**Kick-off: petrol blowtorch, one quart**

Restoration plumbers and painters ask us for a traditional brass blowtorch for soldering, stripping paint and thawing pipes where there is no mains and no gas bottle. We plan 4,000 a year.

What it has to do:
- Take at least 0.75 litre of petrol at a filling and always keep an air space.
- Light from cold on its own petrol. Give a steady blue flame at least 150 mm long in a light wind.
- Let the user set the flame over at least two turns of the control, shut it off, and clear a blocked jet without tools or dismantling.
- Work at up to 3 bar and pass a 6 bar proof test. The air can be let off once the torch is cold.
- With 0.75 litre in the tank, ten strokes of the hand pump add at least 0.5 bar. Pumping at 3 bar takes no more than 100 N. The pump survives 150 N.

Handling:
- No more than 2.5 kg empty.
- No more than 300 mm high and 240 mm long with the pump down, to fit a tool chest.
- Stands on a 15 degree slope in any direction.
- At least 24 mm between handle and tank for a gloved hand. The handle takes 60 N up or sideways.
- Controls take 1 N·m of turning and a 40 N downward knock.

Interface: the pump comes out as a unit on a 1 inch x 16 thread, which repair shops' spare pumps use.

Cost: 110 euros at the factory door, with tooling under 60,000 euros.

We are a general metalware works with presses, spinning and turning lathes, milling, laser cutting, welding, brazing and polishing. Regular suppliers do sand, investment and die casting, forging, plastics and rubber moulding, woodwork, leather, springs, plating and painting.

## Design

**1. A one-litre tank that cannot be overfilled**

The torch is filled upside down through its bottom. The bottom is a funnel, and the filler bushing stands up inside the tank like a stub pipe. Petrol runs over once it reaches the bushing's end, so air stays trapped around it: 8,430 mm² x 28.8 mm, less 86,000 mm³ of funnel and bushing, is 0.16 litre. The tank's room is about 1.00 litre, so it takes 0.84.

The diameter is 106 mm. Both alternatives are sized for 0.75 litre of petrol, or 0.9 litre of room:
- An 80 mm tank needs about 70 mm more height, which puts the torch near 325 mm against a limit of 300.
- A 140 mm tank is only some 60 mm deep, and the pump reaches 104 mm below its seat.

**2. Holding 6 bar in thin sheet**

The shell is one deep-drawn cup of C260 cartridge brass, 1.2 mm thick, with no seam in its side or dome. At 6 bar the side carries 0.6 x 53 / 1.2 = 26.5 MPa and the 127 mm radius dome 0.6 x 127 / 2.4 = 32 MPa. The conical bottom carries about 50 MPa, in compression. A flat bottom of the same sheet would reach about 840 MPa in bending. Sheet of 2 mm would add about 0.46 kg and break the 2.5 kg limit.

No joint in the tank wall relies on solder alone. The shell's rim is folded round the bottom's skirt, the bushings are locked by flanges and swaged or staked lips, and the post screws have their heads inside. There the tin-antimony solder only seals. Inside the pump it also carries load.

**3. Standing on a slope**

A pressed steel base ring, 145 mm across and 0.8 mm thick, is rolled onto the tank's rim. With the centre of gravity guessed high, at 150 mm, a 15 degree slope shifts it 40 mm. That leaves 32 mm for the off-centre burner and handle. The bare tank would leave 13 mm.

**4. A burner over the tank**

Burner and controls together are about 187 mm long. Ahead of the tank they would far exceed 240 mm, so they sit above it on a feed pipe 37 mm in front of the tank's axis. The handle is behind.

The pipe is steel because it joins a burner at perhaps 350 °C to a soldered bushing. Over its 40.5 mm between sockets, a 300 K difference drives about 36 W through steel and over 80 W through brass.

**5. Boiling petrol without a coil**

A 5 mm vein runs in the burner casting under the flame tube. Petrol flows forward round a 3 mm liner, turns at the front plug and returns inside the liner as vapour. A separate coil would need two more hot joints.

A cast-iron pan on the feed pipe burns a little petrol to heat the burner from cold. Fourteen 4.2 mm side holes keep small flames on the casting, and a brass shield guards the air inlet from wind.

**6. Two needles**

One needle that both shuts and clears the jet would close hard on a 0.5 mm orifice. I separate the jobs:
- The lower needle closes a 3 mm seat. Ahead of its closing cone, a slender taper meters the vapour in a 1 mm hole behind the seat; closing hard on so small a hole would spread it. The needle's M7 x 0.75 thread gives 3 mm of lift in four turns.
- The upper needle carries a 0.4 mm wire that stands 0.5 mm out of the jet when screwed in and withdraws 1.5 mm clear of the orifice. A stop nut lands before the needle can hit the jet.

Needles are stainless steel and bodies phosphor bronze. Graphite packing seals the stems and holds the setting. The threaded glands are silver brazed in, because no lathe tool passes between the two bosses.

**7. A pump that misses the valve body**

A pump on the tank's axis would bring its knob to about 222 mm, where the valve body lies. I lean the pump 14 degrees to the side, square to the dome.

The bore is 17 mm and the stroke 80 mm, or 18.2 mL. Ten strokes into 0.25 litre of air add 0.73 bar. A 22 mm bore would need 114 N at 3 bar, and a 12 mm bore would add only 0.36 bar. The lower end clears the filler bushing by under 5 mm, so the barrel cannot grow much.

**8. A handle that stays cool**

A beech grip sits between two forged brass posts. At its widest it clears the tank by 27 mm. If one post takes all 60 N, its 5.5 mm neck sees 60 x 12.75 / 16.3 = 47 MPa.

**Making 4,000 a year with simple tooling**

- Shell: drawn in stages with anneals, then pierced. It needs generous radii, and flats embossed for the posts.
- Bottom, base ring, shield: pressed, each from sheet of a single thickness.
- Burner, valve body, pan, wheels: sand cast. Patterns cost less than the wax dies for investment casting. The castings need draft, round corners and walls of 3 mm or more.
- Posts: forged, with the parting through the axis.
- Bushings, nuts, jet, plug, knob and similar: turned from bar.
- Pipe, barrel, dip tube, liner: cut from tube.
- Grip: turned. Leather cup: wet-moulded. Cork disc: die-cut.
- Bought: screws, nuts, washers, pin, lead rings, packing, wick, gauze.

**Assembly**

1. Lock and solder the feed and pump bushings into the shell. Hold the posts upright and tighten their screws from inside, through the open bottom.
2. Fit the bottom with its filler bushing, fold the rim and solder. Roll on the base ring and bolt in the grip.
3. Screw in the feed pipe with dip tube, wick and gauze. Add the pan.
4. Braze glands and liner into the valve body and finish its bores, cutting the control needle's seat, metering hole and thread in one setting. Fit jet, needles, packings and wheels.
5. Join valve body, burner and shield, and screw them onto the pipe.
6. Screw in the finished pump, then the filler plug. Test for leaks.

**Check against the brief**

- Filling: met, 0.84 litre with 0.16 of air.
- Cold start, and a 150 mm flame in wind: to be tested.
- Flame control: two turns are not yet shown. With the 3 mm seat alone, the gap after a twenty-fifth of a turn, π x 3 x 0.03 x sin 45°, would already equal the orifice's 0.2 mm², and a metering taper in so wide a seat would leave a slit of only 0.2 / (π x 3) = 0.02 mm. The taper therefore works in the 1 mm hole, thinning from 0.96 to 0.86 mm over 2.2 mm. The gap there grows from π/4 x (1² - 0.96²) = 0.06 mm² to π/4 x (1² - 0.866²) = 0.2 mm² over 2.07 mm of lift, or 2.8 turns. With the needle 0.02 mm too thin, 1.63 mm or 2.2 turns are left, but with the hole 0.02 mm too wide only 1.56 mm or 2.1, and with both errors together 1.12 mm or 1.5. Limits for both have to be set, and the flame tried over that range. Shutting off: to be tested. Clearing the jet: met by the wire's travel.
- 6 bar proof: to be tested. Plain-wall stresses are 50 MPa or less.
- Letting off air: met by slackening the pump, with a spanner.
- Ten strokes: met from an unpressurised tank, 0.7 bar, or about 0.6 if a tenth slips past the cup. Near 3 bar the air left under the piston at each stroke lowers this; whether 0.5 bar is still reached there has to be worked out and tested.
- Pump force: to be tested. The air takes 68 N, and the check valve's seat could bring it near 100 N. The valve's spring and the cup's friction come on top, so the seat on the pump foot must first be made narrower.
- 150 N on the pump: to be tested at its soldered joints. The rod sees 13 MPa.
- Mass: met, 2.1 kg.
- Size: met, 257 mm high and 209 mm long.
- 15 degree slope: to be tested.
- Hand clearance: met, 27 mm.
- 60 N on the handle: to be tested at the tank wall. The moment is greatest there, up to 60 x 44 = 2,640 N·mm on one post, and the stress it puts in the sheet and the M6 anchor is still to be calculated.
- Controls: to be tested. At 1 N·m the needle's square sees about 55 MPa. The 40 N knock puts 48 MPa in the pipe's thread root and about 97 MPa in the needle's 6 mm stem, with the needle fully open. With it partly open, the knock may lean it on its slender taper and bend that. The needle's play must be checked against the 0.02 mm of room round the taper, and a closer guide added if it is greater.
- Pump thread: met, 1 inch x 16.
- Cost and tooling: not costed, so neither limit is shown to be kept. Sand castings, bar-turned parts and standard tube serve them, but parts, dies and patterns must be priced before release.

One risk I do not accept: the model has no relief valve, so the tank could burst if the torch stands in reflected heat. Before release it needs one at the back of the dome, blowing sideways, clear of burner and hands, as one in the bottom would blow petrol under a lit torch, and its flow and its vapour near the flame have to be tested. Its size and its opening pressure, between the 3 bar of work and the 6 bar of proof, have still to be worked out.

Trade-offs I accept:
- The feed joints are R1/4 with 19 threads an inch, so 1/4-18 NPT burners do not fit.
- At full stroke the pump rod is guided over only 22.5 mm and can rock 0.9 degrees.

Two points stay open:
- The cork check disc will wear. Once it leaks, petrol can be driven up into the pump, so its life needs a test and a time for changing it.
- The grip is 79.5 mm long, less than most men's hands are broad, so a gloved hand is cramped between the posts. They must stand further apart, with a longer grip and bolt.

design.py (build123d, millimetres) builds the pieces and their assembly, and ends with product, the parts list, where each made piece names the folder of its shop programs. Its other words: bodies: what moves as one, the first standing still; joins: how the copies of a body hold; joints: a tree, each at 0 in the pose drawn; after: joints that move first; holds_by: the pair that keeps a setting, or hand, or load; stops: copies that meet at the end of a range; springs: their two ends; order: each copy with the way it comes from, and how far; show: about six seconds of the product at work; yearly: how many are made in a year; spec: the ratings, loads, sizes and flows of such a product; turn: leaves its place by turning. Part 1 of 2:

FILE: design.py
"""Double-needle petrol blowtorch, one quart."""
from functools import cache
from math import copysign, pi, radians, tan

from build123d import *


# Threads: major diameter and pitch
PIPE_D, PIPE_P, PIPE_DRILL = 13.157, 25.4 / 19, 11.45
TAPER, MAKE_UP = 1 / 16, 2  # pipe, spigot and stud are cut taper and wedge tight, with compound, over their last turns; drawn plain
PUMP_D, PUMP_P = 25.4, 25.4 / 16  # 1 inch x 16; slackening the pump lets the air off
FILLER_D, FILLER_P = 16, 1.5
NEEDLE_D, NEEDLE_P = 7, 0.75
CHECK_D, GLAND_D, SPIGOT_D, FINE_P = 10, 11, 12, 1
M4, M5, M6 = (4, 0.7), (5, 0.8), (6, 1)
SOLDER_GAP, SQUEEZE = 0.1, 0.6  # play of a soldered seat; oversize of leather, cork, wick and packing
EDGE, BLEND, DRAFT = 0.5, 2, 2

# Tank
TANK_D, TANK_H, DOME_R, SHOULDER_R = 106, 156, 127, 5
TANK_T, BOTTOM_T, BASE_T = 1.2, 1.2, 0.8
FEED_X, FEED_Z = -37, 147
DIMPLE_D, DIMPLE_SLOPE, CREASE_R = 28, 30, 4
PUMP_LEAN, PUMP_BEARING, PUMP_SEAT_R = 14, 78, 125.8  # the pump stands square on the dome
SEAM_Z, SKIRT_H, FOLD_H = 6, 9, 2
FUNNEL_Z, FUNNEL_D, BASE_FLARE = 34, 40, 1
BASE_D, BASE_H, BASE_PLAY = 145, 32, 0.3
BASE_SHOULDER, BASE_WAIST, BASE_BRIM = (61.5, BASE_H, 6), (65.5, 10.5, 13), (BASE_D / 2, 5, 4)  # radius, height, bend radius
FEED_BUSH_D, FEED_BUSH_H, PUMP_BUSH_D, PUMP_BUSH_H, PUMP_BEAD_D = 21, 7, 29, 5, 31
FEED_SEAT_D, FEED_LIP_D, LIP_T = 16.9, 18.5, 1.5
PUMP_SEAT_D, PUMP_FLANGE_D, PUMP_BUSH_IN, PUMP_TAP_L = 29.6, 34, 12, 12.5
POCKET_D, POCKET_Z, BARREL_HOLE = 24, -10, 20.5
FILLER_BUSH_D, FILLER_BUSH_H, FILLER_SEAT_D, FILLER_LIP_D = 22, 12.5, 25, 28
FILLER_FLANGE_D, FILLER_FLANGE_T, RECESS_D, RECESS_DEPTH, NECK_HOLE = 30, 2.5, 21.75, 3, 16.25
PLUG_D, PLUG_HEAD, PLUG_L, GASKET_T = 21.5, 23, 11, 1.5
EAR_T, EAR_H, EAR_HOLE = 8, 19, 11

# Handle
POST_Z, POST_SPAN, POST_X, GRIP_X = 47, 87, 56.5, 97.5
POST_D, POST_BUTT, POST_NECK, SPACER_D = 11.5, 8.5, 5.5, 9.5
EYE_D, EYE_T, SPOT_D, SPOT_DEPTH = 21.5, 7.5, 12.5, 3.5
POST_SEAT_D, POST_SEAT_H, POST_SEAT_SLOPE = 14.5, 0.4, 25
ANCHOR_L, ANCHOR_HOLE, POST_THREAD = 16, 6.2, 13.5
GRIP_END_D, GRIP_D, GRIP_RING_W = 19.5, 32, 5.5
GRIP_BEAD_D, GRIP_BEAD_W = 34.5, 5
BOLT_HOLE, BOLT_L = 5.5, 95

# Pump, measured along its axis from the seat on the dome
BARREL_D, BARREL_TOP = 20, 42
BARREL_BORE, BARREL_L, BARREL_P, BARREL_EDGE, STROKE = 17, 117, 0.75, 0.3, 80
COLLAR_Z, COLLAR_AF, COLLAR_HEX, COLLAR_H = 6, 28, (2, 8.5), 13
COLLAR_THREAD, COLLAR_NOSE_D = 10.5, 23.4
CAP_D, CAP_SKIRT, CAP_TOP, CAP_THREAD = 22.5, 10, 4.5, 7
CAP_BEAD_D, CAP_BEAD = 25, (-1, 2)
OIL_HOLE, OIL_R, CAP_RECESS_D, CAP_RECESS = 1.5, 7.75, 12.5, 2
PIN_D, PIN_L, PIN_HOLE, PIN_PLAY, GATE_W, GATE_L, GATE_TURN = 2, 10, 1.98, 0.2, 2.5, 11.5, 90
KNOB_D, KNOB_T, KNOB_DISH, KNOB_NECK_D, KNOB_NECK_L = 30, 5, 0.6, 12, 18
ROD_D, ROD_HOLE, ROD_TOP, ROD_END = 6, 6.2, 10, 12
DISC_D, DISC_HOLE, DISC_T, SLEEVE_D, SLEEVE_L = 16.5, 5.1, 2, 9, 18
CUP_T, CUP_H, CUP_R, WASHER_T = 1.5, 7, 3, 1
FOOT_SPIGOT, FOOT_T, FOOT_NOSE, WELL_D, WELL_DEPTH = 4, 2, 8, 11, 2.5
CHECK_SEAT_D, CHECK_SEAT_H, CHECK_PORT, CHECK_LIFT = 5.6, 3, 4, 1.5
HOUSING_AF, HOUSING_L, HOUSING_BORE, HOUSING_FLOOR, VENT_D = 14, 27, 9, 2, 2.5
CORK_D, CORK_T, CORK_OUT = 7, 2, 0.5
PLUNGER_D, PLUNGER_HEAD, PLUNGER_STEM = 8.6, 4, 4.5
SPRING_D, SPRING_WIRE, SPRING_FREE = 6, 0.4, 13

# Feed and priming pan
PIPE_OD, PIPE_BORE, PIPE_IN, PIPE_THREAD, PIPE_END = 13.7, 8, 9, 10, 12
DIP_D, DIP_T, DIP_L, DIP_SEAT = 8, 0.5, 127, 12
WICK_OUT, GAUZE_D, GAUZE_L = 4, 7.9, 50
PAN_FRONT, PAN_REAR, PAN_W, PAN_END_R = 44.5, 53.5, 40, 13
PAN_H, PAN_T, PAN_R = 16, 3.5, 9
HUB_D, HUB_H, HUB_BORE, SET_SCREW_L = 22, 8.5, 14, 6

# Burner, with heights from the vein's axis
VEIN_Z, JET_H = 214.5, 18
MOUTH_X, MOUTH_D, TUBE_X, TUBE_D = -94, 27.5, -34, 37.5
REAR_X, THROAT_D, TUBE_T = -20, 29, 3
SIDE_HOLE_D, SIDE_HOLE_X, SIDE_HOLE_PITCH, SIDE_HOLE_COUNT, SIDE_HOLE_ANGLE = 4.2, -82, 11, 3, 28
LOW_HOLE_X, LOW_HOLE_ANGLE = -47, -45
VEIN_X, VEIN_BOSS_D, REAR_BOSS_D = -83.5, 11, 16
SOCKET_D, SOCKET_Z, SOCKET_H, NECK_D = 24, -20, 10, 19
HOOK_X, HOOK_D, HOOK_TOP, SWEEP_R = -24.5, 8, 42.5, 12
REST_X, REST_D, REST_TOP, SADDLE_D, SADDLE_DEPTH = -90, 5.5, 36.5, 8, 1
VEIN_D, FEED_PORT = 5, 4
SOCKET_THREAD, REAR_THREAD, PLUG_THREAD, HOOK_DEPTH = 11.2, 8.5, 7.5, 7
LINER_D, LINER_T, LINER_L, LINER_SEAT = 3, 0.5, 54, 8

# Valve body and windshield
SPIGOT_X, SPIGOT_THREAD, HEX_X, HEX_L, HEX_AF = -27, 8, -16, 5.5, 14
BODY_D, BAND_X, BAND_D, LUG_R, WEB_T = 13, 1, 16, 3, 4
COLUMN_X, COLUMN_D, STUD_OUT = 12, 10.5, 8
STUD_SEAT, STUD_THREAD, STUD_DRILL = 6, 7.2, 8.5
STUD_SLOT_W, STUD_SLOT_DEPTH = 1, 1.6
BOSS_D, JET_X, UPPER_X = 12, 0.5, 22
LOWER_X, LOWER_DIP, LOWER_L = 7, 23, 15
CHAMBER_D, SEAT_D, SEAT_DEPTH = 6.25, 3, 14
METER_D, METER_DEPTH = 1, 15.4  # the hole behind the seat, in which the control needle's taper works
RISER_D, PORT_D, PORT_X = 3, 2.8, 5
JET_AF, JET_L = 10, 7
JET_THREAD, JET_BORE, JET_FUNNEL, ORIFICE_D, ORIFICE_L = 7, 4.1, 60, 0.5, 1
SHIELD_X, SHIELD_END, SHIELD_R, SHIELD_T = -28, 17, 15.5, 0.8
SHIELD_TOP, SHIELD_DROP = 14.4, (8.5, 11.5)
FLAP_X, FLAP_ANGLE, TAB_R, NOTCH_W = 11, 45, 7, 11
SLOT_X, SLOT_Z, SLOT_L, SLOT_W = -5.5, 1.5, 18.5, 6.5

# Needles, along their axes from the faces of their bosses
GLAND_L, GLAND_SEAT_D, GLAND_SEAT_L = 16.5, 8.4, 6
NUT_Z, NUT_L, NUT_AF, NUT_HEX, NUT_NECK_D = 7.5, 18, 14, (2, 10), 9.5
NUT_BORE, NUT_DEPTH, NUT_THREAD, STEM_HOLE = 10, 14, 11.5, 6.2
RING_D, RING_T, RING_SEAT_D = 7.9, 1.5, 8
STOP_AF, STOP_L, STOP_NOSE = 12, 8.5, 2
STEM_D, CONTROL_L, CLEANER_L = 6, 60.5, 39.5
SHANK_D, RUN_Z, RUN_L, CONE_ANGLE = 4.5, 3, 9, 45
TAPER_D, TIP_D, TAPER_L = 0.96, 0.86, 2.2  # meters the vapour; a point leads it back into its hole
NOSE_D, NOSE_L, NOSE_Z = 2, 8, -22
WIRE_D, WIRE_OUT, WIRE_IN = 0.4, 7, 3
SQUARE, SQUARE_PLAY, SQUARE_L, TAIL_L, WHEEL_WASHER_T = 4.5, 0.05, 6, 4.8, 0.8
KNOBS, BALL_D, BALL_R, LOOP_R, LOOP_D = 6, 9, 19.3, 12.5, 9
WHEEL_T, WHEEL_HUB_D, HUB_IN, HUB_OUT = 4, 11, 4.5, 2.5
UPPER_TURN, LOWER_TURN = 10, 20

# Sizes that follow from these
POINT = tan(radians(20))  # slope of a 140 degree drill point
TANK_R, DOME_Z = TANK_D / 2, TANK_H - DOME_R
SKIRT_R, LIP_R = TANK_R - TANK_T - SOLDER_GAP / 2, TANK_R + BASE_PLAY
LEDGE_Z = SEAM_Z - (BOTTOM_T + SOLDER_GAP) / 2 - TANK_T
FOLD_L = round(pi * (BOTTOM_T + SOLDER_GAP + TANK_T) / 2 + FOLD_H, 1)
FOLD_R = TANK_R - 2 * TANK_T - BOTTOM_T - SOLDER_GAP
FILLER_Z = FUNNEL_Z - BOTTOM_T - LIP_T
FEED_SEAT_L, PIPE_Z = TANK_T + LIP_T, FEED_Z + FEED_BUSH_H - PIPE_IN
PIPE_L = VEIN_Z + SOCKET_Z + PIPE_IN - PIPE_Z
FEED_TAIL = round(LIP_T * (FEED_LIP_D ** 2 - FEED_SEAT_D ** 2) / (FEED_SEAT_D ** 2 - PIPE_D ** 2), 1)
FILLER_TAIL = round(LIP_T * (FILLER_LIP_D ** 2 - FILLER_SEAT_D ** 2) / (FILLER_SEAT_D ** 2 - RECESS_D ** 2), 1)
POSTS, GRIP_L, POST_L = [POST_Z, POST_Z + POST_SPAN], POST_SPAN - EYE_T, GRIP_X - POST_X
SPACER_X = TANK_R + POST_SEAT_H
KNOB_Z, PIN_Z, FOOT_Z = BARREL_TOP + CAP_TOP - CAP_RECESS, BARREL_TOP - PIN_PLAY - PIN_D / 2, BARREL_TOP - BARREL_L
RISE = KNOB_Z - PIN_Z + PIN_D / 2 + STROKE  # out through the cap's gate, then the stroke
PISTON_Z, COLLAR_END = BARREL_TOP - SLEEVE_L - RISE, POCKET_Z + GASKET_T - COLLAR_Z
ROD_L, WASHER_Z = KNOB_Z - PISTON_Z, PISTON_Z - DISC_T - CUP_T - WASHER_T
CHECK_Z, VENT_Z = FOOT_Z - FOOT_T - FOOT_NOSE - CHECK_SEAT_H, -FOOT_NOSE - CHECK_SEAT_H - 1
PLUNGER_Z = CHECK_Z - CORK_OUT
SPRING_L = HOUSING_L - HOUSING_FLOOR - FOOT_NOSE - CHECK_SEAT_H - CORK_OUT - PLUNGER_HEAD
COLUMN_TOP = JET_H + SHIELD_TOP - SHIELD_T
CHAMBER_DEPTH, PORT_DEPTH = SEAT_DEPTH - (CHAMBER_D - SEAT_D) / 2 * POINT, SEAT_DEPTH + 4.5
SEAT_END = METER_DEPTH - (SEAT_D - METER_D) / 2 * POINT
JET_ROOM = ORIFICE_L - JET_L + (JET_BORE - ORIFICE_D) / 2 / tan(radians(JET_FUNNEL / 2))
NUT_END, RING_Z = NUT_Z + NUT_L, GLAND_L - RING_T
WICK_L = DIP_L + WICK_OUT
FULL_OPEN = 360 * (RING_Z - RUN_Z - RUN_L) / NEEDLE_P
BOTTOM_LINE = [((FILLER_SEAT_D + SOLDER_GAP) / 2, FUNNEL_Z), (FUNNEL_D / 2, FUNNEL_Z, 20), (SKIRT_R, SEAM_Z + SKIRT_H, 5), (SKIRT_R, SEAM_Z)]
BASE_LINE = [(LIP_R, LEDGE_Z, 1.7), (LIP_R, BASE_H, 2), BASE_SHOULDER, BASE_WAIST, BASE_BRIM, (BASE_D / 2, 0)]
ROLLED_EDGE = [(FOLD_R + BASE_FLARE, SEAM_Z + FOLD_H + BASE_FLARE), (FOLD_R, SEAM_Z + FOLD_H, 0.3), (FOLD_R, LEDGE_Z, 1.7)]
CUP_LINE = [(M5[0] / 2, 0), ((BARREL_BORE + SQUEEZE) / 2, 0, CUP_R), ((BARREL_BORE + SQUEEZE) / 2, -CUP_H)]

# Places; z of each runs along its axis
PUMP = Pos(0, 0, DOME_Z) * Rot(Z=PUMP_BEARING) * Rot(Y=PUMP_LEAN) * Pos(0, 0, PUMP_SEAT_R)
FILLER = Pos(0, 0, FILLER_Z + RECESS_DEPTH - GASKET_T)
PIPE, PAN, HEAD = Pos(FEED_X, 0, PIPE_Z), Pos(FEED_X, 0, FEED_Z + FEED_BUSH_H), Pos(0, 0, VEIN_Z)
SOCKET, SET_SCREW = Pos(FEED_X, 0, SOCKET_Z), Pos(0, 0, HUB_H / 2) * Rot(X=-90)
VEIN = Rot(Y=90)
TUBE = Pos(0, 0, JET_H) * VEIN
UPPER = Pos(UPPER_X, 0, JET_H) * VEIN
LOWER = Pos(LOWER_X, 0, 0) * Rot(Y=90 + LOWER_DIP) * Pos(0, 0, LOWER_L)
CLEANER, CONTROL = HEAD * UPPER, HEAD * LOWER
WHEELS = [CLEANER * Rot(Z=UPPER_TURN) * Pos(0, 0, CLEANER_L + HUB_IN), CONTROL * Rot(Z=LOWER_TURN) * Pos(0, 0, CONTROL_L + HUB_IN)]


def turned(*points, at=Location(), mode=Mode.ADD):
    """Revolves corners (diameter, height) about z; a third number rounds the corner, or chamfers it if negative."""
    with BuildSketch() as section:
        Polygon([(p[0] / 2, p[1]) for p in points], align=None)
        for d, z, size in (p for p in points if len(p) == 3):
            corner = section.vertices().sort_by_distance((d / 2, z))[0]
            fillet(corner, size) if size > 0 else chamfer(corner, -size)
    revolve(at * (Plane.XZ * section.sketch), Axis.Z.located(at), mode=mode)


def rod(d, z0, z1, at=Location(), mode=Mode.ADD):
    with Locations(at * Pos(0, 0, (z0 + z1) / 2)):
        Cylinder(d / 2, abs(z1 - z0), mode=mode)


def bore(d, z0, z1, at=Location()):
    rod(d, z0, z1, at, Mode.SUBTRACT)


def drilled(d, z0, z1, at=Location()):
    """A blind hole from z0 to z1, with the 140 degree point beyond."""
    turned((0, z0), (d, z0), (d, z1), (0, z1 + copysign(d / 2 * POINT, z1 - z0)), at=at, mode=Mode.SUBTRACT)


def hexagon(af, z0, z1, at=Location(), mode=Mode.ADD):
    with BuildSketch(Plane(at).offset(z0)) as section:
        RegularPolygon(af / 2, 6, major_radius=False)
    extrude(section.sketch, z1 - z0, mode=mode)


def corners(af, z0, z1):
    """The turned outline of a hexagon, with its corners chamfered."""
    return (af - 0.2, z0), (af * 1.2, z0 + af / 16), (af * 1.2, z1 - af / 16), (af - 0.2, z1)


def relief(d, pitch):
    """Diameter and width of the groove in which an outside thread ends."""
    return round(d - 1.4 * pitch, 1), 2 if pitch <= 1 else 2.5


def threaded(d, pitch, shoulder, tip):
    """The outline of an outside thread, from its relief at the shoulder to its chamfered tip."""
    root, width = relief(d, pitch)
    start = shoulder + (width if tip > shoulder else -width)
    return (root, shoulder), (root, start), (d, start), (d, tip, -round(0.7 * pitch, 1))


def under(line, depth):
    """The parallel below a line of corners (radius, height, bend radius) that runs outward."""
    ways = [(Vector(b[:2]) - Vector(a[:2])).normalized() for a, b in zip(line, line[1:])]
    corners = []
    for p, a, b in zip(line, [ways[0], *ways], [*ways, ways[-1]]):
        at = Vector(p[:2]) + (a + b).cross(Vector(0, 0, depth)) / (1 + a.dot(b))
        corners.append((at.X, at.Y, *[r + copysign(depth, a.cross(b).Z) for r in p[2:]]))
    return corners


def bent(line):
    return FilletPolyline([p[:2] for p in line], radius=[p[2] for p in line[1:-1]])


def pressed(line, thickness):
    """A round pressing whose upper face follows the line."""
    lower = under(line, thickness)
    with BuildPart() as sheet:
        with BuildSketch(Plane.XZ):
            with BuildLine():
                for face in (line, lower):
                    bent(face)
                for end in (0, -1):
                    Line(line[end], lower[end])
            make_face()
        revolve(axis=Axis.Z)
    return sheet.part


@cache
def tank_form(inset, foot):
    """The drawn shape of the tank as a solid, inset from its outside."""
    with BuildPart() as form:
        with BuildSketch(Plane.XZ) as section:
            with Locations((0, DOME_Z)):
                Circle(DOME_R - inset)
            with Locations((0, foot)):
                Rectangle(TANK_R - inset, 2 * TANK_H, align=Align.MIN, mode=Mode.INTERSECT)
            fillet(section.vertices().group_by(Axis.X)[-1].sort_by(Axis.Y)[-1], SHOULDER_R - inset)
        revolve(axis=Axis.Z)
        floor, toe = FEED_Z - inset, DIMPLE_D + 2 * inset * tan(radians(DIMPLE_SLOPE / 2))
        mouth = toe + 2 * 15 / tan(radians(DIMPLE_SLOPE))
        turned((0, floor), (toe, floor, CREASE_R + inset), (mouth, floor + 15), (0, floor + 15),
               at=Pos(FEED_X, 0) * Rot(Z=180), mode=Mode.SUBTRACT)
        bore(TANK_D, -inset, 10, PUMP)
        dome = form.faces().filter_by(GeomType.SPHERE)[0]
        fillet(dome.edges().filter_by(lambda e: e.length > 1 and e.center().X < -5 and e.center().Z > floor - 0.1), CREASE_R - inset)
    return form.part


def tank_cup(foot, seats=()):
    """The shell as it is drawn and pierced, with a straight rim; seats are the heights of flats embossed for the posts."""
    with BuildPart() as cup:
        for inset, mode in ((0, Mode.ADD), (TANK_T, Mode.SUBTRACT)):
            add(tank_form(inset, foot), mode=mode)
            top, d = SPACER_X - inset, POST_SEAT_D - 2 * inset * tan(radians(POST_SEAT_SLOPE / 2))
            for z in seats:
                turned((0, top - 1.5), (d + 3 / tan(radians(POST_SEAT_SLOPE)), top - 1.5), (d, top), (0, top), at=Pos(0, 0, z) * VEIN, mode=mode)
        bore(FEED_SEAT_D + SOLDER_GAP, FEED_Z - 3, FEED_Z + 1, Pos(FEED_X, 0))
        bore(PUMP_SEAT_D + SOLDER_GAP, -3, 1, PUMP)
        for z in POSTS:
            bore(ANCHOR_HOLE, TANK_R - 3, TANK_R + 1, Pos(0, 0, z) * VEIN)
    return cup.part


def make_tank_shell():
    gap = BOTTOM_T + SOLDER_GAP
    with BuildPart() as shell:
        add(tank_cup(SEAM_Z, POSTS))
        with BuildSketch(Plane.XZ):  # the rim is folded round the bottom's skirt
            with Locations(((TANK_R + FOLD_R) / 2, SEAM_Z)):
                Circle(gap / 2 + TANK_T)
                Circle(gap / 2, mode=Mode.SUBTRACT)
                Rectangle(TANK_D, TANK_D, align=(Align.CENTER, Align.MIN), mode=Mode.SUBTRACT)
            with Locations((FOLD_R, SEAM_Z)):
                Rectangle(TANK_T, FOLD_H, align=Align.MIN)
        revolve(axis=Axis.Z)
    return shell.part


def make_tank_bottom():  # a funnel for filling
    return pressed(BOTTOM_LINE, BOTTOM_T)


def make_base_ring():  # the tank stands on a ledge inside it, whose edge is rolled cold round the tank's rim
    return pressed(ROLLED_EDGE + BASE_LINE, BASE_T)


def make_feed_bushing(tail=0):
    """Carries the burner, so it is locked by a lip swaged over inside the dome; before that it has a plain tail."""
    d, h, end = FEED_BUSH_D, FEED_BUSH_H, -FEED_SEAT_L - tail
    lip = [(FEED_SEAT_D, end)] if tail else [(FEED_LIP_D, end), (FEED_LIP_D, -TANK_T), (FEED_SEAT_D, -TANK_T)]
    with BuildPart() as bushing:
        turned((0, end), *lip, (FEED_SEAT_D, 0), (d + 1, 0), (d + 1, 1.5, 0.8), (d, 2.5), (d, h - 2, 0.8), (d - 1, h - 1.5), (d - 1, h, -EDGE), (0, h))
        bore(PIPE_D, end, h)
    return bushing.part

def make_pump_bushing(staked=True):
    """Goes in from inside, so that pressure seats its flange; its shank is then staked down into a bead outside."""
    bead = [(PUMP_SEAT_D, 0), (PUMP_BEAD_D, 0), (PUMP_BEAD_D, LIP_T, 0.8), (PUMP_BUSH_D, LIP_T), (PUMP_BUSH_D, PUMP_BUSH_H)]
    with BuildPart() as bushing:
        turned((0, -PUMP_BUSH_IN), (PUMP_FLANGE_D, -PUMP_BUSH_IN, -EDGE), (PUMP_FLANGE_D, -TANK_T), (PUMP_SEAT_D, -TANK_T),
               *(bead if staked else [(PUMP_SEAT_D, PUMP_BUSH_H)]), (0, PUMP_BUSH_H))
        bore(PUMP_D, PUMP_BUSH_H - PUMP_TAP_L, PUMP_BUSH_H)
        bore(POCKET_D, POCKET_Z, 0)  # walls the lead ring in
        bore(BARREL_HOLE, -PUMP_BUSH_IN, 0)
    return bushing.part

def make_filler_bushing(tail=0):  # flange inside the tank, lip swaged over outside; before that it has a plain tail
    seat = LIP_T + BOTTOM_T
    lip = [(FILLER_SEAT_D, -tail)] if tail else [(FILLER_LIP_D, 0), (FILLER_LIP_D, LIP_T), (FILLER_SEAT_D, LIP_T)]
    with BuildPart() as bushing:
        turned((0, -tail), *lip, (FILLER_SEAT_D, seat), (FILLER_FLANGE_D, seat), (FILLER_FLANGE_D, seat + FILLER_FLANGE_T, -EDGE),
               (FILLER_BUSH_D, seat + FILLER_FLANGE_T), (FILLER_BUSH_D, FILLER_BUSH_H, -EDGE), (0, FILLER_BUSH_H))
        bore(RECESS_D, -tail, RECESS_DEPTH)  # keeps the lead ring and walls it in
        bore(NECK_HOLE, 0, RECESS_DEPTH + GASKET_T)  # room for the plug's neck as the lead beds down
        bore(FILLER_D, 0, FILLER_BUSH_H)
    return bushing.part


def plug_turning():
    with BuildPart() as plug:
        turned((0, -PLUG_HEAD), (PLUG_D, -PLUG_HEAD, 6), (PLUG_D, 0), (FILLER_D, 0), (FILLER_D, GASKET_T),
               *threaded(FILLER_D, FILLER_P, GASKET_T, PLUG_L), (0, PLUG_L))
    return plug.part


def make_filler_plug():  # its ear is run in by the fingers and tightened with any bar through the hole
    with BuildPart() as plug:
        add(plug_turning())
        with Locations((0, 0, EAR_H / 2 - PLUG_HEAD)):
            with GridLocations(EAR_T + PLUG_D, 0, 2, 1):
                Box(PLUG_D, 2 * PLUG_D, EAR_H, mode=Mode.SUBTRACT)
        bore(EAR_HOLE, -EAR_T, EAR_T, Pos(0, 0, EAR_H / 2 - PLUG_HEAD) * VEIN)
    return plug.part


def make_post_spacer():
    return tube(SPACER_D, ANCHOR_HOLE, POST_X - SPACER_X)


def post_forging():
    slope, neck = EYE_T * tan(radians(2 * DRAFT)), POST_L - EYE_D / 2
    with BuildPart() as post:
        turned((0, 0), (POST_D + 0.2, 0), (POST_D + 0.2, POST_BUTT - 1), (POST_D - 1.8, POST_BUTT), (POST_NECK, neck - 2, 4),
               (POST_NECK + 1.2, neck + 2), (0, neck + 2), at=VEIN)
        with BuildSketch(Plane.YZ):
            RegularPolygon(POST_D / 2, 6)
        extrude(amount=POST_L, both=True, mode=Mode.INTERSECT)
        turned((0, -EYE_T / 2), (EYE_D - slope, -EYE_T / 2, 1.2), (EYE_D, 0), (EYE_D - slope, EYE_T / 2, 1.2), (0, EYE_T / 2), at=Pos(POST_L, 0))
    return post.part


def make_handle_post():
    with BuildPart() as post:
        add(post_forging())
        bore(BOLT_HOLE, -EYE_T, EYE_T, Pos(POST_L, 0))
        bore(SPOT_D, EYE_T / 2 - SPOT_DEPTH, EYE_T, Pos(POST_L, 0))
        bore(M6[0], 0, POST_THREAD, VEIN)
        drilled(M6[0] - M6[1], 0, POST_THREAD + 1.6 * M6[1], VEIN)
    return post.part


def make_grip():
    end, ring, bead = GRIP_L / 2, GRIP_L / 2 - GRIP_RING_W, GRIP_BEAD_W / 2
    half = [(GRIP_D, bead), (GRIP_D - 1, bead + 7, 30), (GRIP_END_D, ring - 9, 25), (GRIP_END_D, ring - 3.5), (GRIP_END_D + 1.2, ring - 1.5, 1.5),
            (GRIP_END_D - 1.4, ring), (GRIP_END_D + 2, (ring + end) / 2, 4), (GRIP_END_D - 1.4, end), (0, end)]
    with BuildPart() as grip:
        turned(*[(p[0], -p[1], *p[2:]) for p in half[::-1]], (GRIP_BEAD_D + 1.5, 0, 3), *half)
        bore(BOLT_HOLE, -end, end)
    return grip.part


def tube(d, inside, length):
    with BuildPart() as length_of_tube:
        rod(d, 0, length)
        bore(inside, 0, length)
    return length_of_tube.part


def make_pump_barrel():  # drawn tube, thick enough to keep 1 mm under the cap's thread
    with BuildPart() as barrel:
        turned((BARREL_BORE, 0), (BARREL_D, 0), (BARREL_D, BARREL_L, -BARREL_EDGE), (BARREL_BORE, BARREL_L, -BARREL_EDGE))
    return barrel.part


def make_pump_collar():  # its nose presses the lead ring, while its shoulder stays clear of the bushing
    d, thread = COLLAR_AF - 0.2, threaded(PUMP_D, PUMP_P, 0, -COLLAR_THREAD)[2::-1]
    with BuildPart() as collar:
        turned((0, COLLAR_END), (COLLAR_NOSE_D, COLLAR_END), (COLLAR_NOSE_D, -COLLAR_THREAD), (PUMP_D, 1 - COLLAR_THREAD), *thread, (d, 0),
               *corners(COLLAR_AF, *COLLAR_HEX), (d - 1, COLLAR_HEX[1]), (d - 1, COLLAR_H, 1.5), (0, COLLAR_H))
        hexagon(COLLAR_AF, COLLAR_END, COLLAR_H, mode=Mode.INTERSECT)
        bore(BARREL_D + SOLDER_GAP, COLLAR_END, COLLAR_H)
    return collar.part


def make_pump_cap():
    low, high = CAP_BEAD
    with BuildPart() as cap:
        turned((0, -CAP_SKIRT), (CAP_D, -CAP_SKIRT, -EDGE), (CAP_D, low), (CAP_BEAD_D, low, 0.8), (CAP_BEAD_D, high, 0.8), (CAP_D - 1, high),
               (CAP_D - 1, CAP_TOP, 2), (0, CAP_TOP))  # the bead is knurled
        bore(BARREL_D, -CAP_SKIRT, CAP_THREAD - CAP_SKIRT)
        bore(BARREL_D + 0.4, CAP_THREAD - CAP_SKIRT, 0)
        bore(ROD_HOLE, 0, CAP_TOP)
        bore(OIL_HOLE, 0, CAP_TOP, Pos(OIL_R, 0))
        bore(CAP_RECESS_D, CAP_TOP - CAP_RECESS, CAP_TOP)
        with BuildSketch():  # the rod is parked by pushing its pin through this gate and giving it a quarter turn
            SlotOverall(GATE_L, GATE_W, rotation=GATE_TURN)
        extrude(amount=CAP_TOP, mode=Mode.SUBTRACT)
    return cap.part


def make_pump_knob():
    top = KNOB_NECK_L + KNOB_T
    with BuildPart() as knob:
        turned((0, 0), (KNOB_NECK_D, 0, -EDGE), (KNOB_NECK_D, KNOB_NECK_L, 1), (KNOB_D, KNOB_NECK_L, 0.8), (KNOB_D, top, 0.8),
               (KNOB_D - 3, top), (0, top - KNOB_DISH))  # the rim is knurled
        bore(M5[0], 0, ROD_TOP + 1.5)
        bore(M5[0] - M5[1], 0, top)
    return knob.part


def make_pump_rod():
    with BuildPart() as pump_rod:
        turned((0, -ROD_END), (M5[0], -ROD_END, -EDGE), (M5[0], 0), (ROD_D, 0), (ROD_D, ROD_L),
               *threaded(*M5, ROD_L, ROD_L + ROD_TOP), (0, ROD_L + ROD_TOP))
        bore(PIN_HOLE, -ROD_D, ROD_D, Pos(0, 0, PIN_Z - PISTON_Z) * VEIN)
    return pump_rod.part


def make_backing_disc():  # its sleeve ends the upstroke while the rod is still well guided
    with BuildPart() as disc:
        turned((DISC_HOLE, 0), (DISC_D, 0), (DISC_D, DISC_T), (SLEEVE_D, DISC_T), (SLEEVE_D, DISC_T + SLEEVE_L, -EDGE), (DISC_HOLE, DISC_T + SLEEVE_L))
        bore(ROD_HOLE, DISC_T, DISC_T + SLEEVE_L)
    return disc.part


def make_leather_cup():
    return pressed(CUP_LINE, CUP_T)


def make_pump_foot():
    nose = -FOOT_T - FOOT_NOSE
    with BuildPart() as foot:
        turned((0, nose - CHECK_SEAT_H), (CHECK_SEAT_D, nose - CHECK_SEAT_H, 0.4), (CHECK_SEAT_D, nose), *threaded(CHECK_D, FINE_P, -FOOT_T, nose)[::-1],
               (BARREL_D, -FOOT_T, -EDGE), (BARREL_D, 0), (BARREL_BORE - SOLDER_GAP, 0), (BARREL_BORE - SOLDER_GAP, FOOT_SPIGOT, -EDGE), (0, FOOT_SPIGOT))
        bore(CHECK_PORT, nose - CHECK_SEAT_H, FOOT_SPIGOT)
        bore(WELL_D, FOOT_SPIGOT - WELL_DEPTH, FOOT_SPIGOT)  # takes the cup's nut
    return foot.part


def make_check_housing():
    with BuildPart() as housing:
        turned((0, -HOUSING_L), *corners(HOUSING_AF, -HOUSING_L, 0), (0, 0))
        hexagon(HOUSING_AF, -HOUSING_L, 0, mode=Mode.INTERSECT)
        bore(CHECK_D, -FOOT_NOSE - 1.5, 0)
        bore(HOUSING_BORE, HOUSING_FLOOR - HOUSING_L, 0)
        bore(VENT_D, -HOUSING_AF, HOUSING_AF, Pos(0, 0, VENT_Z) * Rot(X=90))
    return housing.part


def make_check_plunger():  # its stem meets the housing's floor at full lift
    end = CHECK_LIFT - PLUNGER_HEAD - SPRING_L
    with BuildPart() as plunger:
        turned((0, end), (PLUNGER_STEM, end, -EDGE), (PLUNGER_STEM, -PLUNGER_HEAD), (PLUNGER_D, -PLUNGER_HEAD), (PLUNGER_D, 0), (0, 0))
        bore(CORK_D, CORK_OUT - CORK_T, 0)
    return plunger.part


def make_check_disc():
    with BuildPart() as disc:
        rod(CORK_D + SQUEEZE, -CORK_T, 0)
    return disc.part


def make_check_spring():
    return tube(SPRING_D, SPRING_D - 2 * SPRING_WIRE, SPRING_L)


def make_feed_pipe():  # the sockets are parallel, so crests at their major diameter fill their roots while the tapered flanks wedge
    with BuildPart() as pipe:
        end = [(PIPE_BORE, 0), (PIPE_D, 0, -1), (PIPE_D, PIPE_END), (PIPE_OD, PIPE_END + EDGE)]
        turned(*end, *[(d, PIPE_L - z, *edge) for d, z, *edge in end[::-1]])
        bore(DIP_D + SOLDER_GAP, 0, DIP_SEAT)
    return pipe.part


def make_dip_tube():
    return tube(DIP_D, DIP_D - 2 * DIP_T, DIP_L)


def make_wick():  # stuffs the whole dip tube and reaches the bottom; the petrol soaks through it
    with BuildPart() as wick:
        rod(DIP_D - 2 * DIP_T + SQUEEZE, 0, WICK_L)
    return wick.part


def make_strainer():  # a tight roll of gauze that fills the pipe's bore, drawn without its mesh
    with BuildPart() as strainer:
        rod(GAUZE_D, 0, GAUZE_L)
    return strainer.part


def pan_bowl(inset):
    """The boat-shaped bowl as a solid, inset from its outside."""
    front, rear, end, side = inset - PAN_FRONT, PAN_REAR - inset, PAN_END_R - inset, PAN_W / 2 - inset
    with BuildPart() as bowl:
        with BuildSketch(Plane.XY.offset(HUB_H + PAN_H)) as plan:
            Polygon((front, -end), (0, -side), (rear, -end), (rear, end), (0, side), (front, end), align=None)
            fillet(plan.vertices().filter_by(lambda v: abs(v.X) > 1), end)
            fillet(plan.vertices().filter_by(lambda v: abs(v.X) < 1), 2 * PAN_W - inset)
        extrude(amount=inset - PAN_H, taper=DRAFT)
        fillet(bowl.edges().group_by(Axis.Z)[0], PAN_R - inset)
    return bowl.part


def pan_casting():
    with BuildPart() as pan:
        add(pan_bowl(0))
        add(pan_bowl(PAN_T), mode=Mode.SUBTRACT)
        fillet(pan.edges().group_by(Axis.Z)[-1], 1)
        turned((0, 0), (HUB_D - 0.6, 0, 1), (HUB_D, HUB_H + 1), (HUB_D - 1, HUB_H + PAN_H, 1.5), (0, HUB_H + PAN_H))
    return pan.part


def make_priming_pan():
    with BuildPart() as pan:
        add(pan_casting())
        bore(HUB_BORE, 0, HUB_H + PAN_H)
        bore(M4[0], 0, HUB_D / 2 + 1, SET_SCREW)
    return pan.part


def tube_radius(x):
    return (MOUTH_D + (TUBE_D - MOUTH_D) * (x - MOUTH_X) / (TUBE_X - MOUTH_X)) / 2


SIDE_HOLES = [Pos(x, 0, JET_H) * Rot(X=side * (90 - angle)) * Pos(0, 0, tube_radius(x)) for side in (1, -1)
              for x, angle in [(LOW_HOLE_X, LOW_HOLE_ANGLE)] + [(SIDE_HOLE_X + i * SIDE_HOLE_PITCH, a) for i in range(SIDE_HOLE_COUNT) for a in (SIDE_HOLE_ANGLE, -SIDE_HOLE_ANGLE)]]


def vein_boss(rear):
    with BuildPart() as boss:
        turned((0, VEIN_X - 0.3), (VEIN_BOSS_D, VEIN_X, 2), (VEIN_BOSS_D + 1, FEED_X - 8, 5), (REAR_BOSS_D, FEED_X - 2, 5), (REAR_BOSS_D, rear), (0, rear), at=VEIN)
    return boss.part


def burner_casting():
    """The outside of the burner; the parting runs through all its axes."""
    top = JET_H + TUBE_D / 2
    with BuildPart() as body:
        add(vein_boss(REAR_X))
        turned((0, MOUTH_X - 0.6), (MOUTH_D, MOUTH_X, 1), (TUBE_D, TUBE_X, 3), (THROAT_D, TUBE_X + 4, 2), (THROAT_D, REAR_X), (0, REAR_X), at=TUBE * Rot(Z=180))
        fillet(body.edges(Select.NEW), BLEND)
        turned((0, SOCKET_Z), (SOCKET_D, SOCKET_Z), (SOCKET_D, SOCKET_Z + SOCKET_H, 1.5), (NECK_D, SOCKET_Z + SOCKET_H + 2, 2),
               (NECK_D, JET_H / 2), (0, JET_H / 2), at=Pos(FEED_X, 0))
        fillet(body.edges(Select.NEW), BLEND - 0.5)
        turned((0, JET_H), (REST_D, JET_H), (REST_D, REST_TOP - 2, 2), (REST_D + 2, REST_TOP, 0.6), (0, REST_TOP + 0.2), at=Pos(REST_X, 0))
        rod(HOOK_D, JET_H, HOOK_TOP, Pos(HOOK_X, 0))
        with BuildSketch(Plane.XZ):  # the sweep from the tube up to the hook's boss
            with BuildLine():
                toe, tip = (TUBE_X - 3, top - 0.4), (HOOK_X - 3.5, HOOK_TOP - 0.4)
                RadiusArc(toe, tip, -SWEEP_R)
                Polyline(tip, (HOOK_X, tip[1]), (HOOK_X, top - 7), (toe[0], top - 7), toe)
            make_face()
        extrude(amount=HOOK_D / 2 - 1, both=True, taper=2 * DRAFT)
        with BuildSketch(Plane.XZ):  # web under the rear boss
            Polygon((FEED_X, 0), (FEED_X, SOCKET_Z + 5), (FEED_X + 9, SOCKET_Z + 5), (REAR_X - 1.5, 0.5 - REAR_BOSS_D / 2), (REAR_X - 1.5, 0), align=None)
        extrude(amount=WEB_T / 2, both=True, taper=2 * DRAFT)
    return body.part


def burner_core(past):
    """The room in the flame tube, running past both ends; the vein stands in it as a ridge."""
    mouth, throat = MOUTH_D - 2 * TUBE_T, THROAT_D - 2 * TUBE_T
    with BuildPart() as core:
        turned((0, MOUTH_X - past), (mouth, MOUTH_X - past), (mouth, MOUTH_X), (TUBE_D - 2 * TUBE_T - 0.5, TUBE_X - 2.5, 2), (throat, TUBE_X + 1, 3),
               (throat, REAR_X + past), (0, REAR_X + past), at=TUBE)
        add(vein_boss(REAR_X + 2 * past), mode=Mode.SUBTRACT)
    return core.part


def make_burner_body():
    with BuildPart() as body:
        add(burner_casting())
        add(burner_core(3), mode=Mode.SUBTRACT)
        for place in SIDE_HOLES:
            bore(SIDE_HOLE_D, -TUBE_T - 1, 1, place)
        bore(PIPE_D, 0, SOCKET_THREAD, SOCKET)
        drilled(PIPE_DRILL, 0, SOCKET_THREAD + 1.6 * PIPE_P, SOCKET)
        bore(FEED_PORT, 0, -SOCKET_Z, SOCKET)
        bore(VEIN_D, VEIN_X, REAR_X, VEIN)
        bore(M6[0], VEIN_X - 1, VEIN_X + PLUG_THREAD, VEIN)
        bore(SPIGOT_D, REAR_X, REAR_X - REAR_THREAD, VEIN)
        drilled(SPIGOT_D - FINE_P, REAR_X, REAR_X - REAR_THREAD - 1.6 * FINE_P, VEIN)
        drilled(M4[0] - M4[1], HOOK_TOP, HOOK_TOP - HOOK_DEPTH - 1.5, Pos(HOOK_X, 0))
        bore(M4[0], HOOK_TOP, HOOK_TOP - HOOK_DEPTH, Pos(HOOK_X, 0))  # for a soldering-iron hook, which is an accessory
        bore(SADDLE_D, -REST_D, REST_D, Pos(REST_X, 0, REST_TOP + SADDLE_D / 2 - SADDLE_DEPTH) * VEIN)
    return body.part


def valve_casting():
    """The outside of the valve body behind its spigot."""
    with BuildPart() as body:
        turned((0, HEX_X + 1), (BODY_D, HEX_X + 1), (BODY_D, BAND_X - 2.5, 1), (BAND_D + 1.5, BAND_X, 1.5), (BODY_D, BAND_X + 2.5, 1),
               (BODY_D, COLUMN_X + 2, 5), (0, COLUMN_X + 2), at=VEIN)
        turned((0, -LOWER_L - 2), (BOSS_D, -LOWER_L), (BOSS_D, 0), (0, 0), at=LOWER)
        rod(COLUMN_D, 0, COLUMN_TOP, Pos(COLUMN_X, 0))
        fillet(body.edges(Select.NEW), BLEND)
        rod(BOSS_D, JET_X, UPPER_X, TUBE)
        fillet(body.edges(Select.NEW), BLEND)
        hexagon(HEX_AF, HEX_X, HEX_X + HEX_L, VEIN)
        with BuildSketch(Plane.XZ):  # web between the two bosses
            Polygon((COLUMN_X, 0), (UPPER_X, -1), (UPPER_X, 2), (UPPER_X - 3, JET_H - BOSS_D / 2 + 1), (COLUMN_X, JET_H), align=None)
        extrude(amount=WEB_T / 2, both=True, taper=2 * DRAFT)
        with Locations((BAND_X - 1, 0, 0.8 - BODY_D / 2)):
            Sphere(LUG_R)
    return body.part


def valve_spigot():
    with BuildPart() as spigot:
        turned((0, SPIGOT_X), (SPIGOT_D, SPIGOT_X, -0.7), (SPIGOT_D, HEX_X), (0, HEX_X))
    return spigot.part

def make_valve_body():
    with BuildPart() as body:
        add(valve_casting())
        add(VEIN * valve_spigot())
        drilled(PORT_D, SPIGOT_X, PORT_X, VEIN)
        bore(LINER_D + SOLDER_GAP, SPIGOT_X, SPIGOT_X + LINER_SEAT, VEIN)
        for boss in (UPPER, LOWER):
            drilled(GLAND_SEAT_D + SOLDER_GAP, 0, -GLAND_SEAT_L - 0.3, boss)
        bore(CHAMBER_D, JET_X, UPPER_X, TUBE)
        bore(NEEDLE_D, JET_X, JET_X + JET_THREAD + 1.2, TUBE)
        drilled(CHAMBER_D, 0, -CHAMBER_DEPTH, LOWER)
        drilled(SEAT_D, 0, -SEAT_END, LOWER)
        drilled(METER_D, 0, -PORT_DEPTH, LOWER)
        bore(M5[0], COLUMN_TOP - STUD_THREAD, COLUMN_TOP, Pos(COLUMN_X, 0))
        drilled(M5[0] - M5[1], COLUMN_TOP, COLUMN_TOP - STUD_DRILL, Pos(COLUMN_X, 0))
        bore(RISER_D, -1, COLUMN_TOP, Pos(COLUMN_X, 0))
    return body.part

def make_shield_stud():  # its taper end (DIN 158) plugs the riser, and comes out for cleaning
    with BuildPart() as stud:
        turned((0, -STUD_SEAT), (M5[0], -STUD_SEAT, -EDGE), (M5[0], STUD_OUT, -EDGE), (0, STUD_OUT))
        with Locations((0, 0, STUD_OUT)):  # slot for a screwdriver
            Box(2 * M5[0], STUD_SLOT_W, 2 * STUD_SLOT_DEPTH, mode=Mode.SUBTRACT)
    return stud.part


def make_vein_liner():  # brings the vapour back from the front of the vein
    return tube(LINER_D, LINER_D - 2 * LINER_T, LINER_L)


def make_jet_block():
    with BuildPart() as jet:
        turned((0, -JET_L), *corners(JET_AF, -JET_L, 0), *threaded(NEEDLE_D, NEEDLE_P, 0, JET_THREAD), (0, JET_THREAD))
        hexagon(JET_AF, -JET_L, JET_THREAD, mode=Mode.INTERSECT)
        turned((0, JET_THREAD), (JET_BORE, JET_THREAD), (JET_BORE, JET_ROOM), (ORIFICE_D, ORIFICE_L - JET_L), (0, ORIFICE_L - JET_L),
               mode=Mode.SUBTRACT)  # the funnel leads the wire into the orifice
        bore(ORIFICE_D, -JET_L, 0)
    return jet.part


def make_gland():  # no lathe tool passes between the two bosses, so their threaded ends are brazed in
    with BuildPart() as gland:
        turned((0, -GLAND_SEAT_L), (GLAND_SEAT_D, -GLAND_SEAT_L), (GLAND_SEAT_D, 0), (GLAND_D, 0), (GLAND_D, GLAND_L, -0.7), (0, GLAND_L))
        bore(CHAMBER_D, -GLAND_SEAT_L, 0)
        bore(NEEDLE_D, 0, RING_Z)
        bore(RING_SEAT_D, RING_Z, GLAND_L)  # the neck ring lies flush in here, so that the packing seals on the rim round it
    return gland.part


def make_neck_ring():  # keeps the packing out of the thread, and is the stop that the needle's thread meets at full opening
    return tube(RING_D, STEM_HOLE, RING_T)


def make_packing_nut():
    d = NUT_AF - 0.2
    with BuildPart() as nut:
        turned((0, 0), (d, 0, -EDGE), *corners(NUT_AF, *NUT_HEX), (d - 0.8, NUT_HEX[1]), (d - 0.8, NUT_L - 3, 2.5), (NUT_NECK_D, NUT_L - 2),
               (NUT_NECK_D, NUT_L, -EDGE), (0, NUT_L))
        hexagon(NUT_AF, 0, NUT_L, mode=Mode.INTERSECT)
        bore(GLAND_D, 0, NUT_THREAD)
        bore(NUT_BORE, 0, NUT_DEPTH)
        bore(STEM_HOLE, 0, NUT_L)
    return nut.part


def make_stop_nut():
    with BuildPart() as nut:
        turned((0, 0), (STOP_AF - 0.2, 0, -EDGE), *corners(STOP_AF, STOP_NOSE, STOP_L), (0, STOP_L))
        hexagon(STOP_AF, 0, STOP_L, mode=Mode.INTERSECT)
        bore(M6[0], 0, STOP_L)
    return nut.part


def needle(point, length):
    """A needle from its point to the square and the threaded tail that take the wheel and its nut."""
    end = length + SQUARE_L + TAIL_L
    with BuildPart() as stem:
        turned(*point, (SHANK_D, RUN_Z), (NEEDLE_D, RUN_Z, -EDGE), (NEEDLE_D, RUN_Z + RUN_L), (STEM_D, RUN_Z + RUN_L), (STEM_D, length),
               (M4[0], length), (M4[0], end, -EDGE), (0, end))
        with BuildSketch(Plane.XY.offset(length)):
            Rectangle(SQUARE, SQUARE)
            Circle(STEM_D / 2, mode=Mode.INTERSECT)
        extrude(amount=SQUARE_L)
    return stem.part


def make_control_needle():
    along = lambda d: (d - SEAT_D) / 2 / tan(radians(CONE_ANGLE)) - SEAT_DEPTH
    end = -METER_DEPTH - TAPER_L
    return needle([(0, end - TIP_D / 2), (TIP_D, end), (TAPER_D, -METER_DEPTH), (TAPER_D, along(TAPER_D)), (SHANK_D, along(SHANK_D))], CONTROL_L)


def make_cleaning_needle():  # the stop nut's thread runs on over the corners of the square
    with BuildPart() as stem:
        add(needle([(0, NOSE_Z), (NOSE_D, NOSE_Z, -EDGE), (NOSE_D, NOSE_Z + NOSE_L), (SHANK_D, NOSE_Z + NOSE_L + 2)], CLEANER_L))
        bore(WIRE_D, NOSE_Z, NOSE_Z + WIRE_IN)  # the nose is crimped onto the wire, but drawn round
    return stem.part


def make_cleaning_wire():
    with BuildPart() as wire:
        rod(WIRE_D, -WIRE_OUT, WIRE_IN)
    return wire.part


def wheel_casting():
    web = WHEEL_T / 2 - 0.2
    with BuildPart() as wheel:
        turned((0, -HUB_IN), (WHEEL_HUB_D - 1, -HUB_IN, 1), (WHEEL_HUB_D, -web, 1), (2 * LOOP_R - 2, -web, 1), (2 * LOOP_R - 1, 0), (2 * LOOP_R - 2, web, 1),
               (WHEEL_HUB_D + 0.5, web), (WHEEL_HUB_D - 1, HUB_OUT), (0, HUB_OUT))
        with PolarLocations(LOOP_R, KNOBS):
            Cylinder(LOOP_D / 2, 2 * HUB_IN, mode=Mode.SUBTRACT)
            Torus(LOOP_D / 2, WHEEL_T / 2, rotation=(0, 0, 180))
        with PolarLocations(BALL_R, KNOBS):
            Sphere(BALL_D / 2)
    return wheel.part


def make_handwheel():
    with BuildPart() as wheel:
        add(wheel_casting())
        Box(SQUARE + SQUARE_PLAY, SQUARE + SQUARE_PLAY, 2 * HUB_IN, mode=Mode.SUBTRACT)
    return wheel.part


def shield_form(inset):
    r, reach = SHIELD_R - inset, SHIELD_DROP[1] + 5
    flap = FLAP_X - inset * tan(radians(FLAP_ANGLE / 2))
    with BuildPart() as form:
        with BuildSketch(Plane.YZ.offset(SHIELD_X - 5)):
            Circle(r)
            Rectangle(2 * r, reach, align=(Align.CENTER, Align.MAX))
            with Locations((0, SHIELD_TOP - inset)):
                Rectangle(2 * r, 2 * reach - 0.1, align=(Align.CENTER, Align.MAX), mode=Mode.INTERSECT)
        extrude(amount=SHIELD_END - SHIELD_X + 9)
        with BuildSketch():
            Polygon((flap - 5, r + 5 * tan(radians(FLAP_ANGLE))), (flap + 20, r - 20 * tan(radians(FLAP_ANGLE))), (flap + 20, r + 10), align=None)
            mirror(about=Plane.XZ)
        extrude(amount=2 * reach, both=True, mode=Mode.SUBTRACT)
        flaps = form.faces().filter_by(lambda f: 0.2 < f.normal_at().X < 0.9)
        fillet([e for f in flaps for e in f.edges() if e.center().X < SHIELD_END + 3.9 and e.center().Z > 1 - reach], 2.5 - inset)
    return form.part


def make_windshield():
    with BuildPart() as shield:
        add(shield_form(0))
        add(shield_form(SHIELD_T), mode=Mode.SUBTRACT)
        with BuildSketch(Plane.XZ) as side:
            Polygon((SHIELD_X, -SHIELD_DROP[0]), (SHIELD_END, -SHIELD_DROP[1]), (SHIELD_END, SHIELD_TOP - 2), (COLUMN_X + TAB_R, SHIELD_TOP - 2),
                    (COLUMN_X + TAB_R, SHIELD_R), (SHIELD_X, SHIELD_R), align=None)
            fillet(side.vertices().sort_by(Axis.Y)[:2], 2.5)
            with Locations((SLOT_X, SLOT_Z)):
                SlotOverall(SLOT_L, SLOT_W, mode=Mode.SUBTRACT)
        extrude(amount=2 * SHIELD_R, both=True, mode=Mode.INTERSECT)
        with BuildSketch():
            with Locations((COLUMN_X, 0)):
                Circle(TAB_R)
            with Locations((SHIELD_END, 0)):
                Rectangle(SHIELD_END - SHIELD_X, 4 * SHIELD_R, align=(Align.MAX, Align.CENTER))
            with Locations((COLUMN_X, 0)):
                Circle(BOLT_HOLE / 2, mode=Mode.SUBTRACT)
            with Locations((SHIELD_X, 0)):
                RectangleRounded(2 * (REAR_X + 1 - SHIELD_X), NOTCH_W, 1, mode=Mode.SUBTRACT)
        extrude(amount=2 * SHIELD_R, both=True, mode=Mode.INTERSECT)
    return shield.part


def make_nut(d, af, height):
    with BuildPart() as nut:
        turned((0, 0), *corners(af, 0, height), (0, height))
        hexagon(af, 0, height, mode=Mode.INTERSECT)
        bore(d, 0, height)
    return nut.part


def make_locking_nut():
    with BuildPart() as nut:
        add(make_nut(M5[0], 8, 4.7))
        turned((M5[0], 4.7), (7.5, 4.7), (7.5, 6.2, 0.6), (M5[0], 6.2))
    return nut.part


def make_socket_plug(d, length, key):
    with BuildPart() as screw:
        turned((0, 0), (d, 0, -EDGE), (d, -length, -EDGE), (0, -length))
        hexagon(key, -2, 0, mode=Mode.SUBTRACT)
    return screw.part


def make_flanged_screw():  # ISO 7380-2 M6
    with BuildPart() as screw:
        turned((0, -ANCHOR_L), (M6[0], -ANCHOR_L, -EDGE), (M6[0], 0), (13.6, 0), (13.6, 1.2), (10, 1.2), (9, 3.3, 1.5), (0, 3.3))
        hexagon(4, 1.2, 3.3, mode=Mode.SUBTRACT)
    return screw.part


def make_pin():
    with BuildPart() as pin:
        rod(PIN_D, 0, PIN_L)
    return pin.part


def make_slotted_screw(d, length, head_d, head_h):
    with BuildPart() as screw:
        turned((0, -length), (d, -length), (d, 0), (head_d, 0), (head_d, head_h, head_h - 0.2), (0, head_h))
        with Locations((0, 0, head_h)):
            Box(head_d, d / 4, head_h, mode=Mode.SUBTRACT)
    return screw.part


def up(z):
    return Pos(0, 0, z)


if __name__ == "__main__":
    anchor, spacer, post = make_flanged_screw(), make_post_spacer(), make_handle_post()
    gland, neck_ring, packing_nut, wheel = make_gland(), make_neck_ring(), make_packing_nut(), make_handwheel()
    packing = tube(NUT_BORE, STEM_D - SQUEEZE, NUT_Z + NUT_DEPTH - GLAND_L + SQUEEZE)  # the nut shortens it from 5.6 to 5 on the gland's rim and swells it onto the stem
    assembly = Compound(children=[
        Location() * make_tank_shell(),  # Tank shell-1
        Location() * make_tank_bottom(),  # Tank bottom-1
        Location() * make_base_ring(),  # Base ring-1
        Pos(FEED_X, 0, FEED_Z) * make_feed_bushing(),  # Feed bushing-1
        PUMP * make_pump_bushing(),  # Pump bushing-1
        up(FILLER_Z) * make_filler_bushing(),  # Filler bushing-1
        FILLER * tube(RECESS_D + 0.1, FILLER_D + 0.2, GASKET_T),  # Filler gasket-1
        FILLER * make_filler_plug(),  # Filler plug-1
        *[Pos(SPACER_X - TANK_T, 0, z) * Rot(Y=-90) * anchor for z in POSTS],  # Post anchor
        *[Pos(SPACER_X, 0, z) * VEIN * spacer for z in POSTS],  # Post spacer
        Pos(POST_X, 0, POSTS[0]) * Rot(X=180) * post,  # Handle post-1
        Pos(POST_X, 0, POSTS[1]) * post,  # Handle post-2
        Pos(GRIP_X, 0, POST_Z + POST_SPAN / 2) * make_grip(),  # Grip-1
        Pos(GRIP_X, 0, POSTS[1] + EYE_T / 2 - SPOT_DEPTH) * make_slotted_screw(M5[0], BOLT_L, 9, 4.5),  # Grip bolt-1
        Pos(GRIP_X, 0, POSTS[0] - EYE_T / 2 + SPOT_DEPTH) * Rot(X=180) * make_locking_nut(),  # Grip nut-1
        PUMP * up(POCKET_Z) * tube(POCKET_D - 0.1, BARREL_D + 0.2, GASKET_T),  # Pump gasket-1
        PUMP * up(COLLAR_Z) * Rot(Z=45) * make_pump_collar(),  # Pump collar-1
        PUMP * up(FOOT_Z) * make_pump_barrel(),  # Pump barrel-1
        PUMP * up(FOOT_Z) * make_pump_foot(),  # Pump foot-1
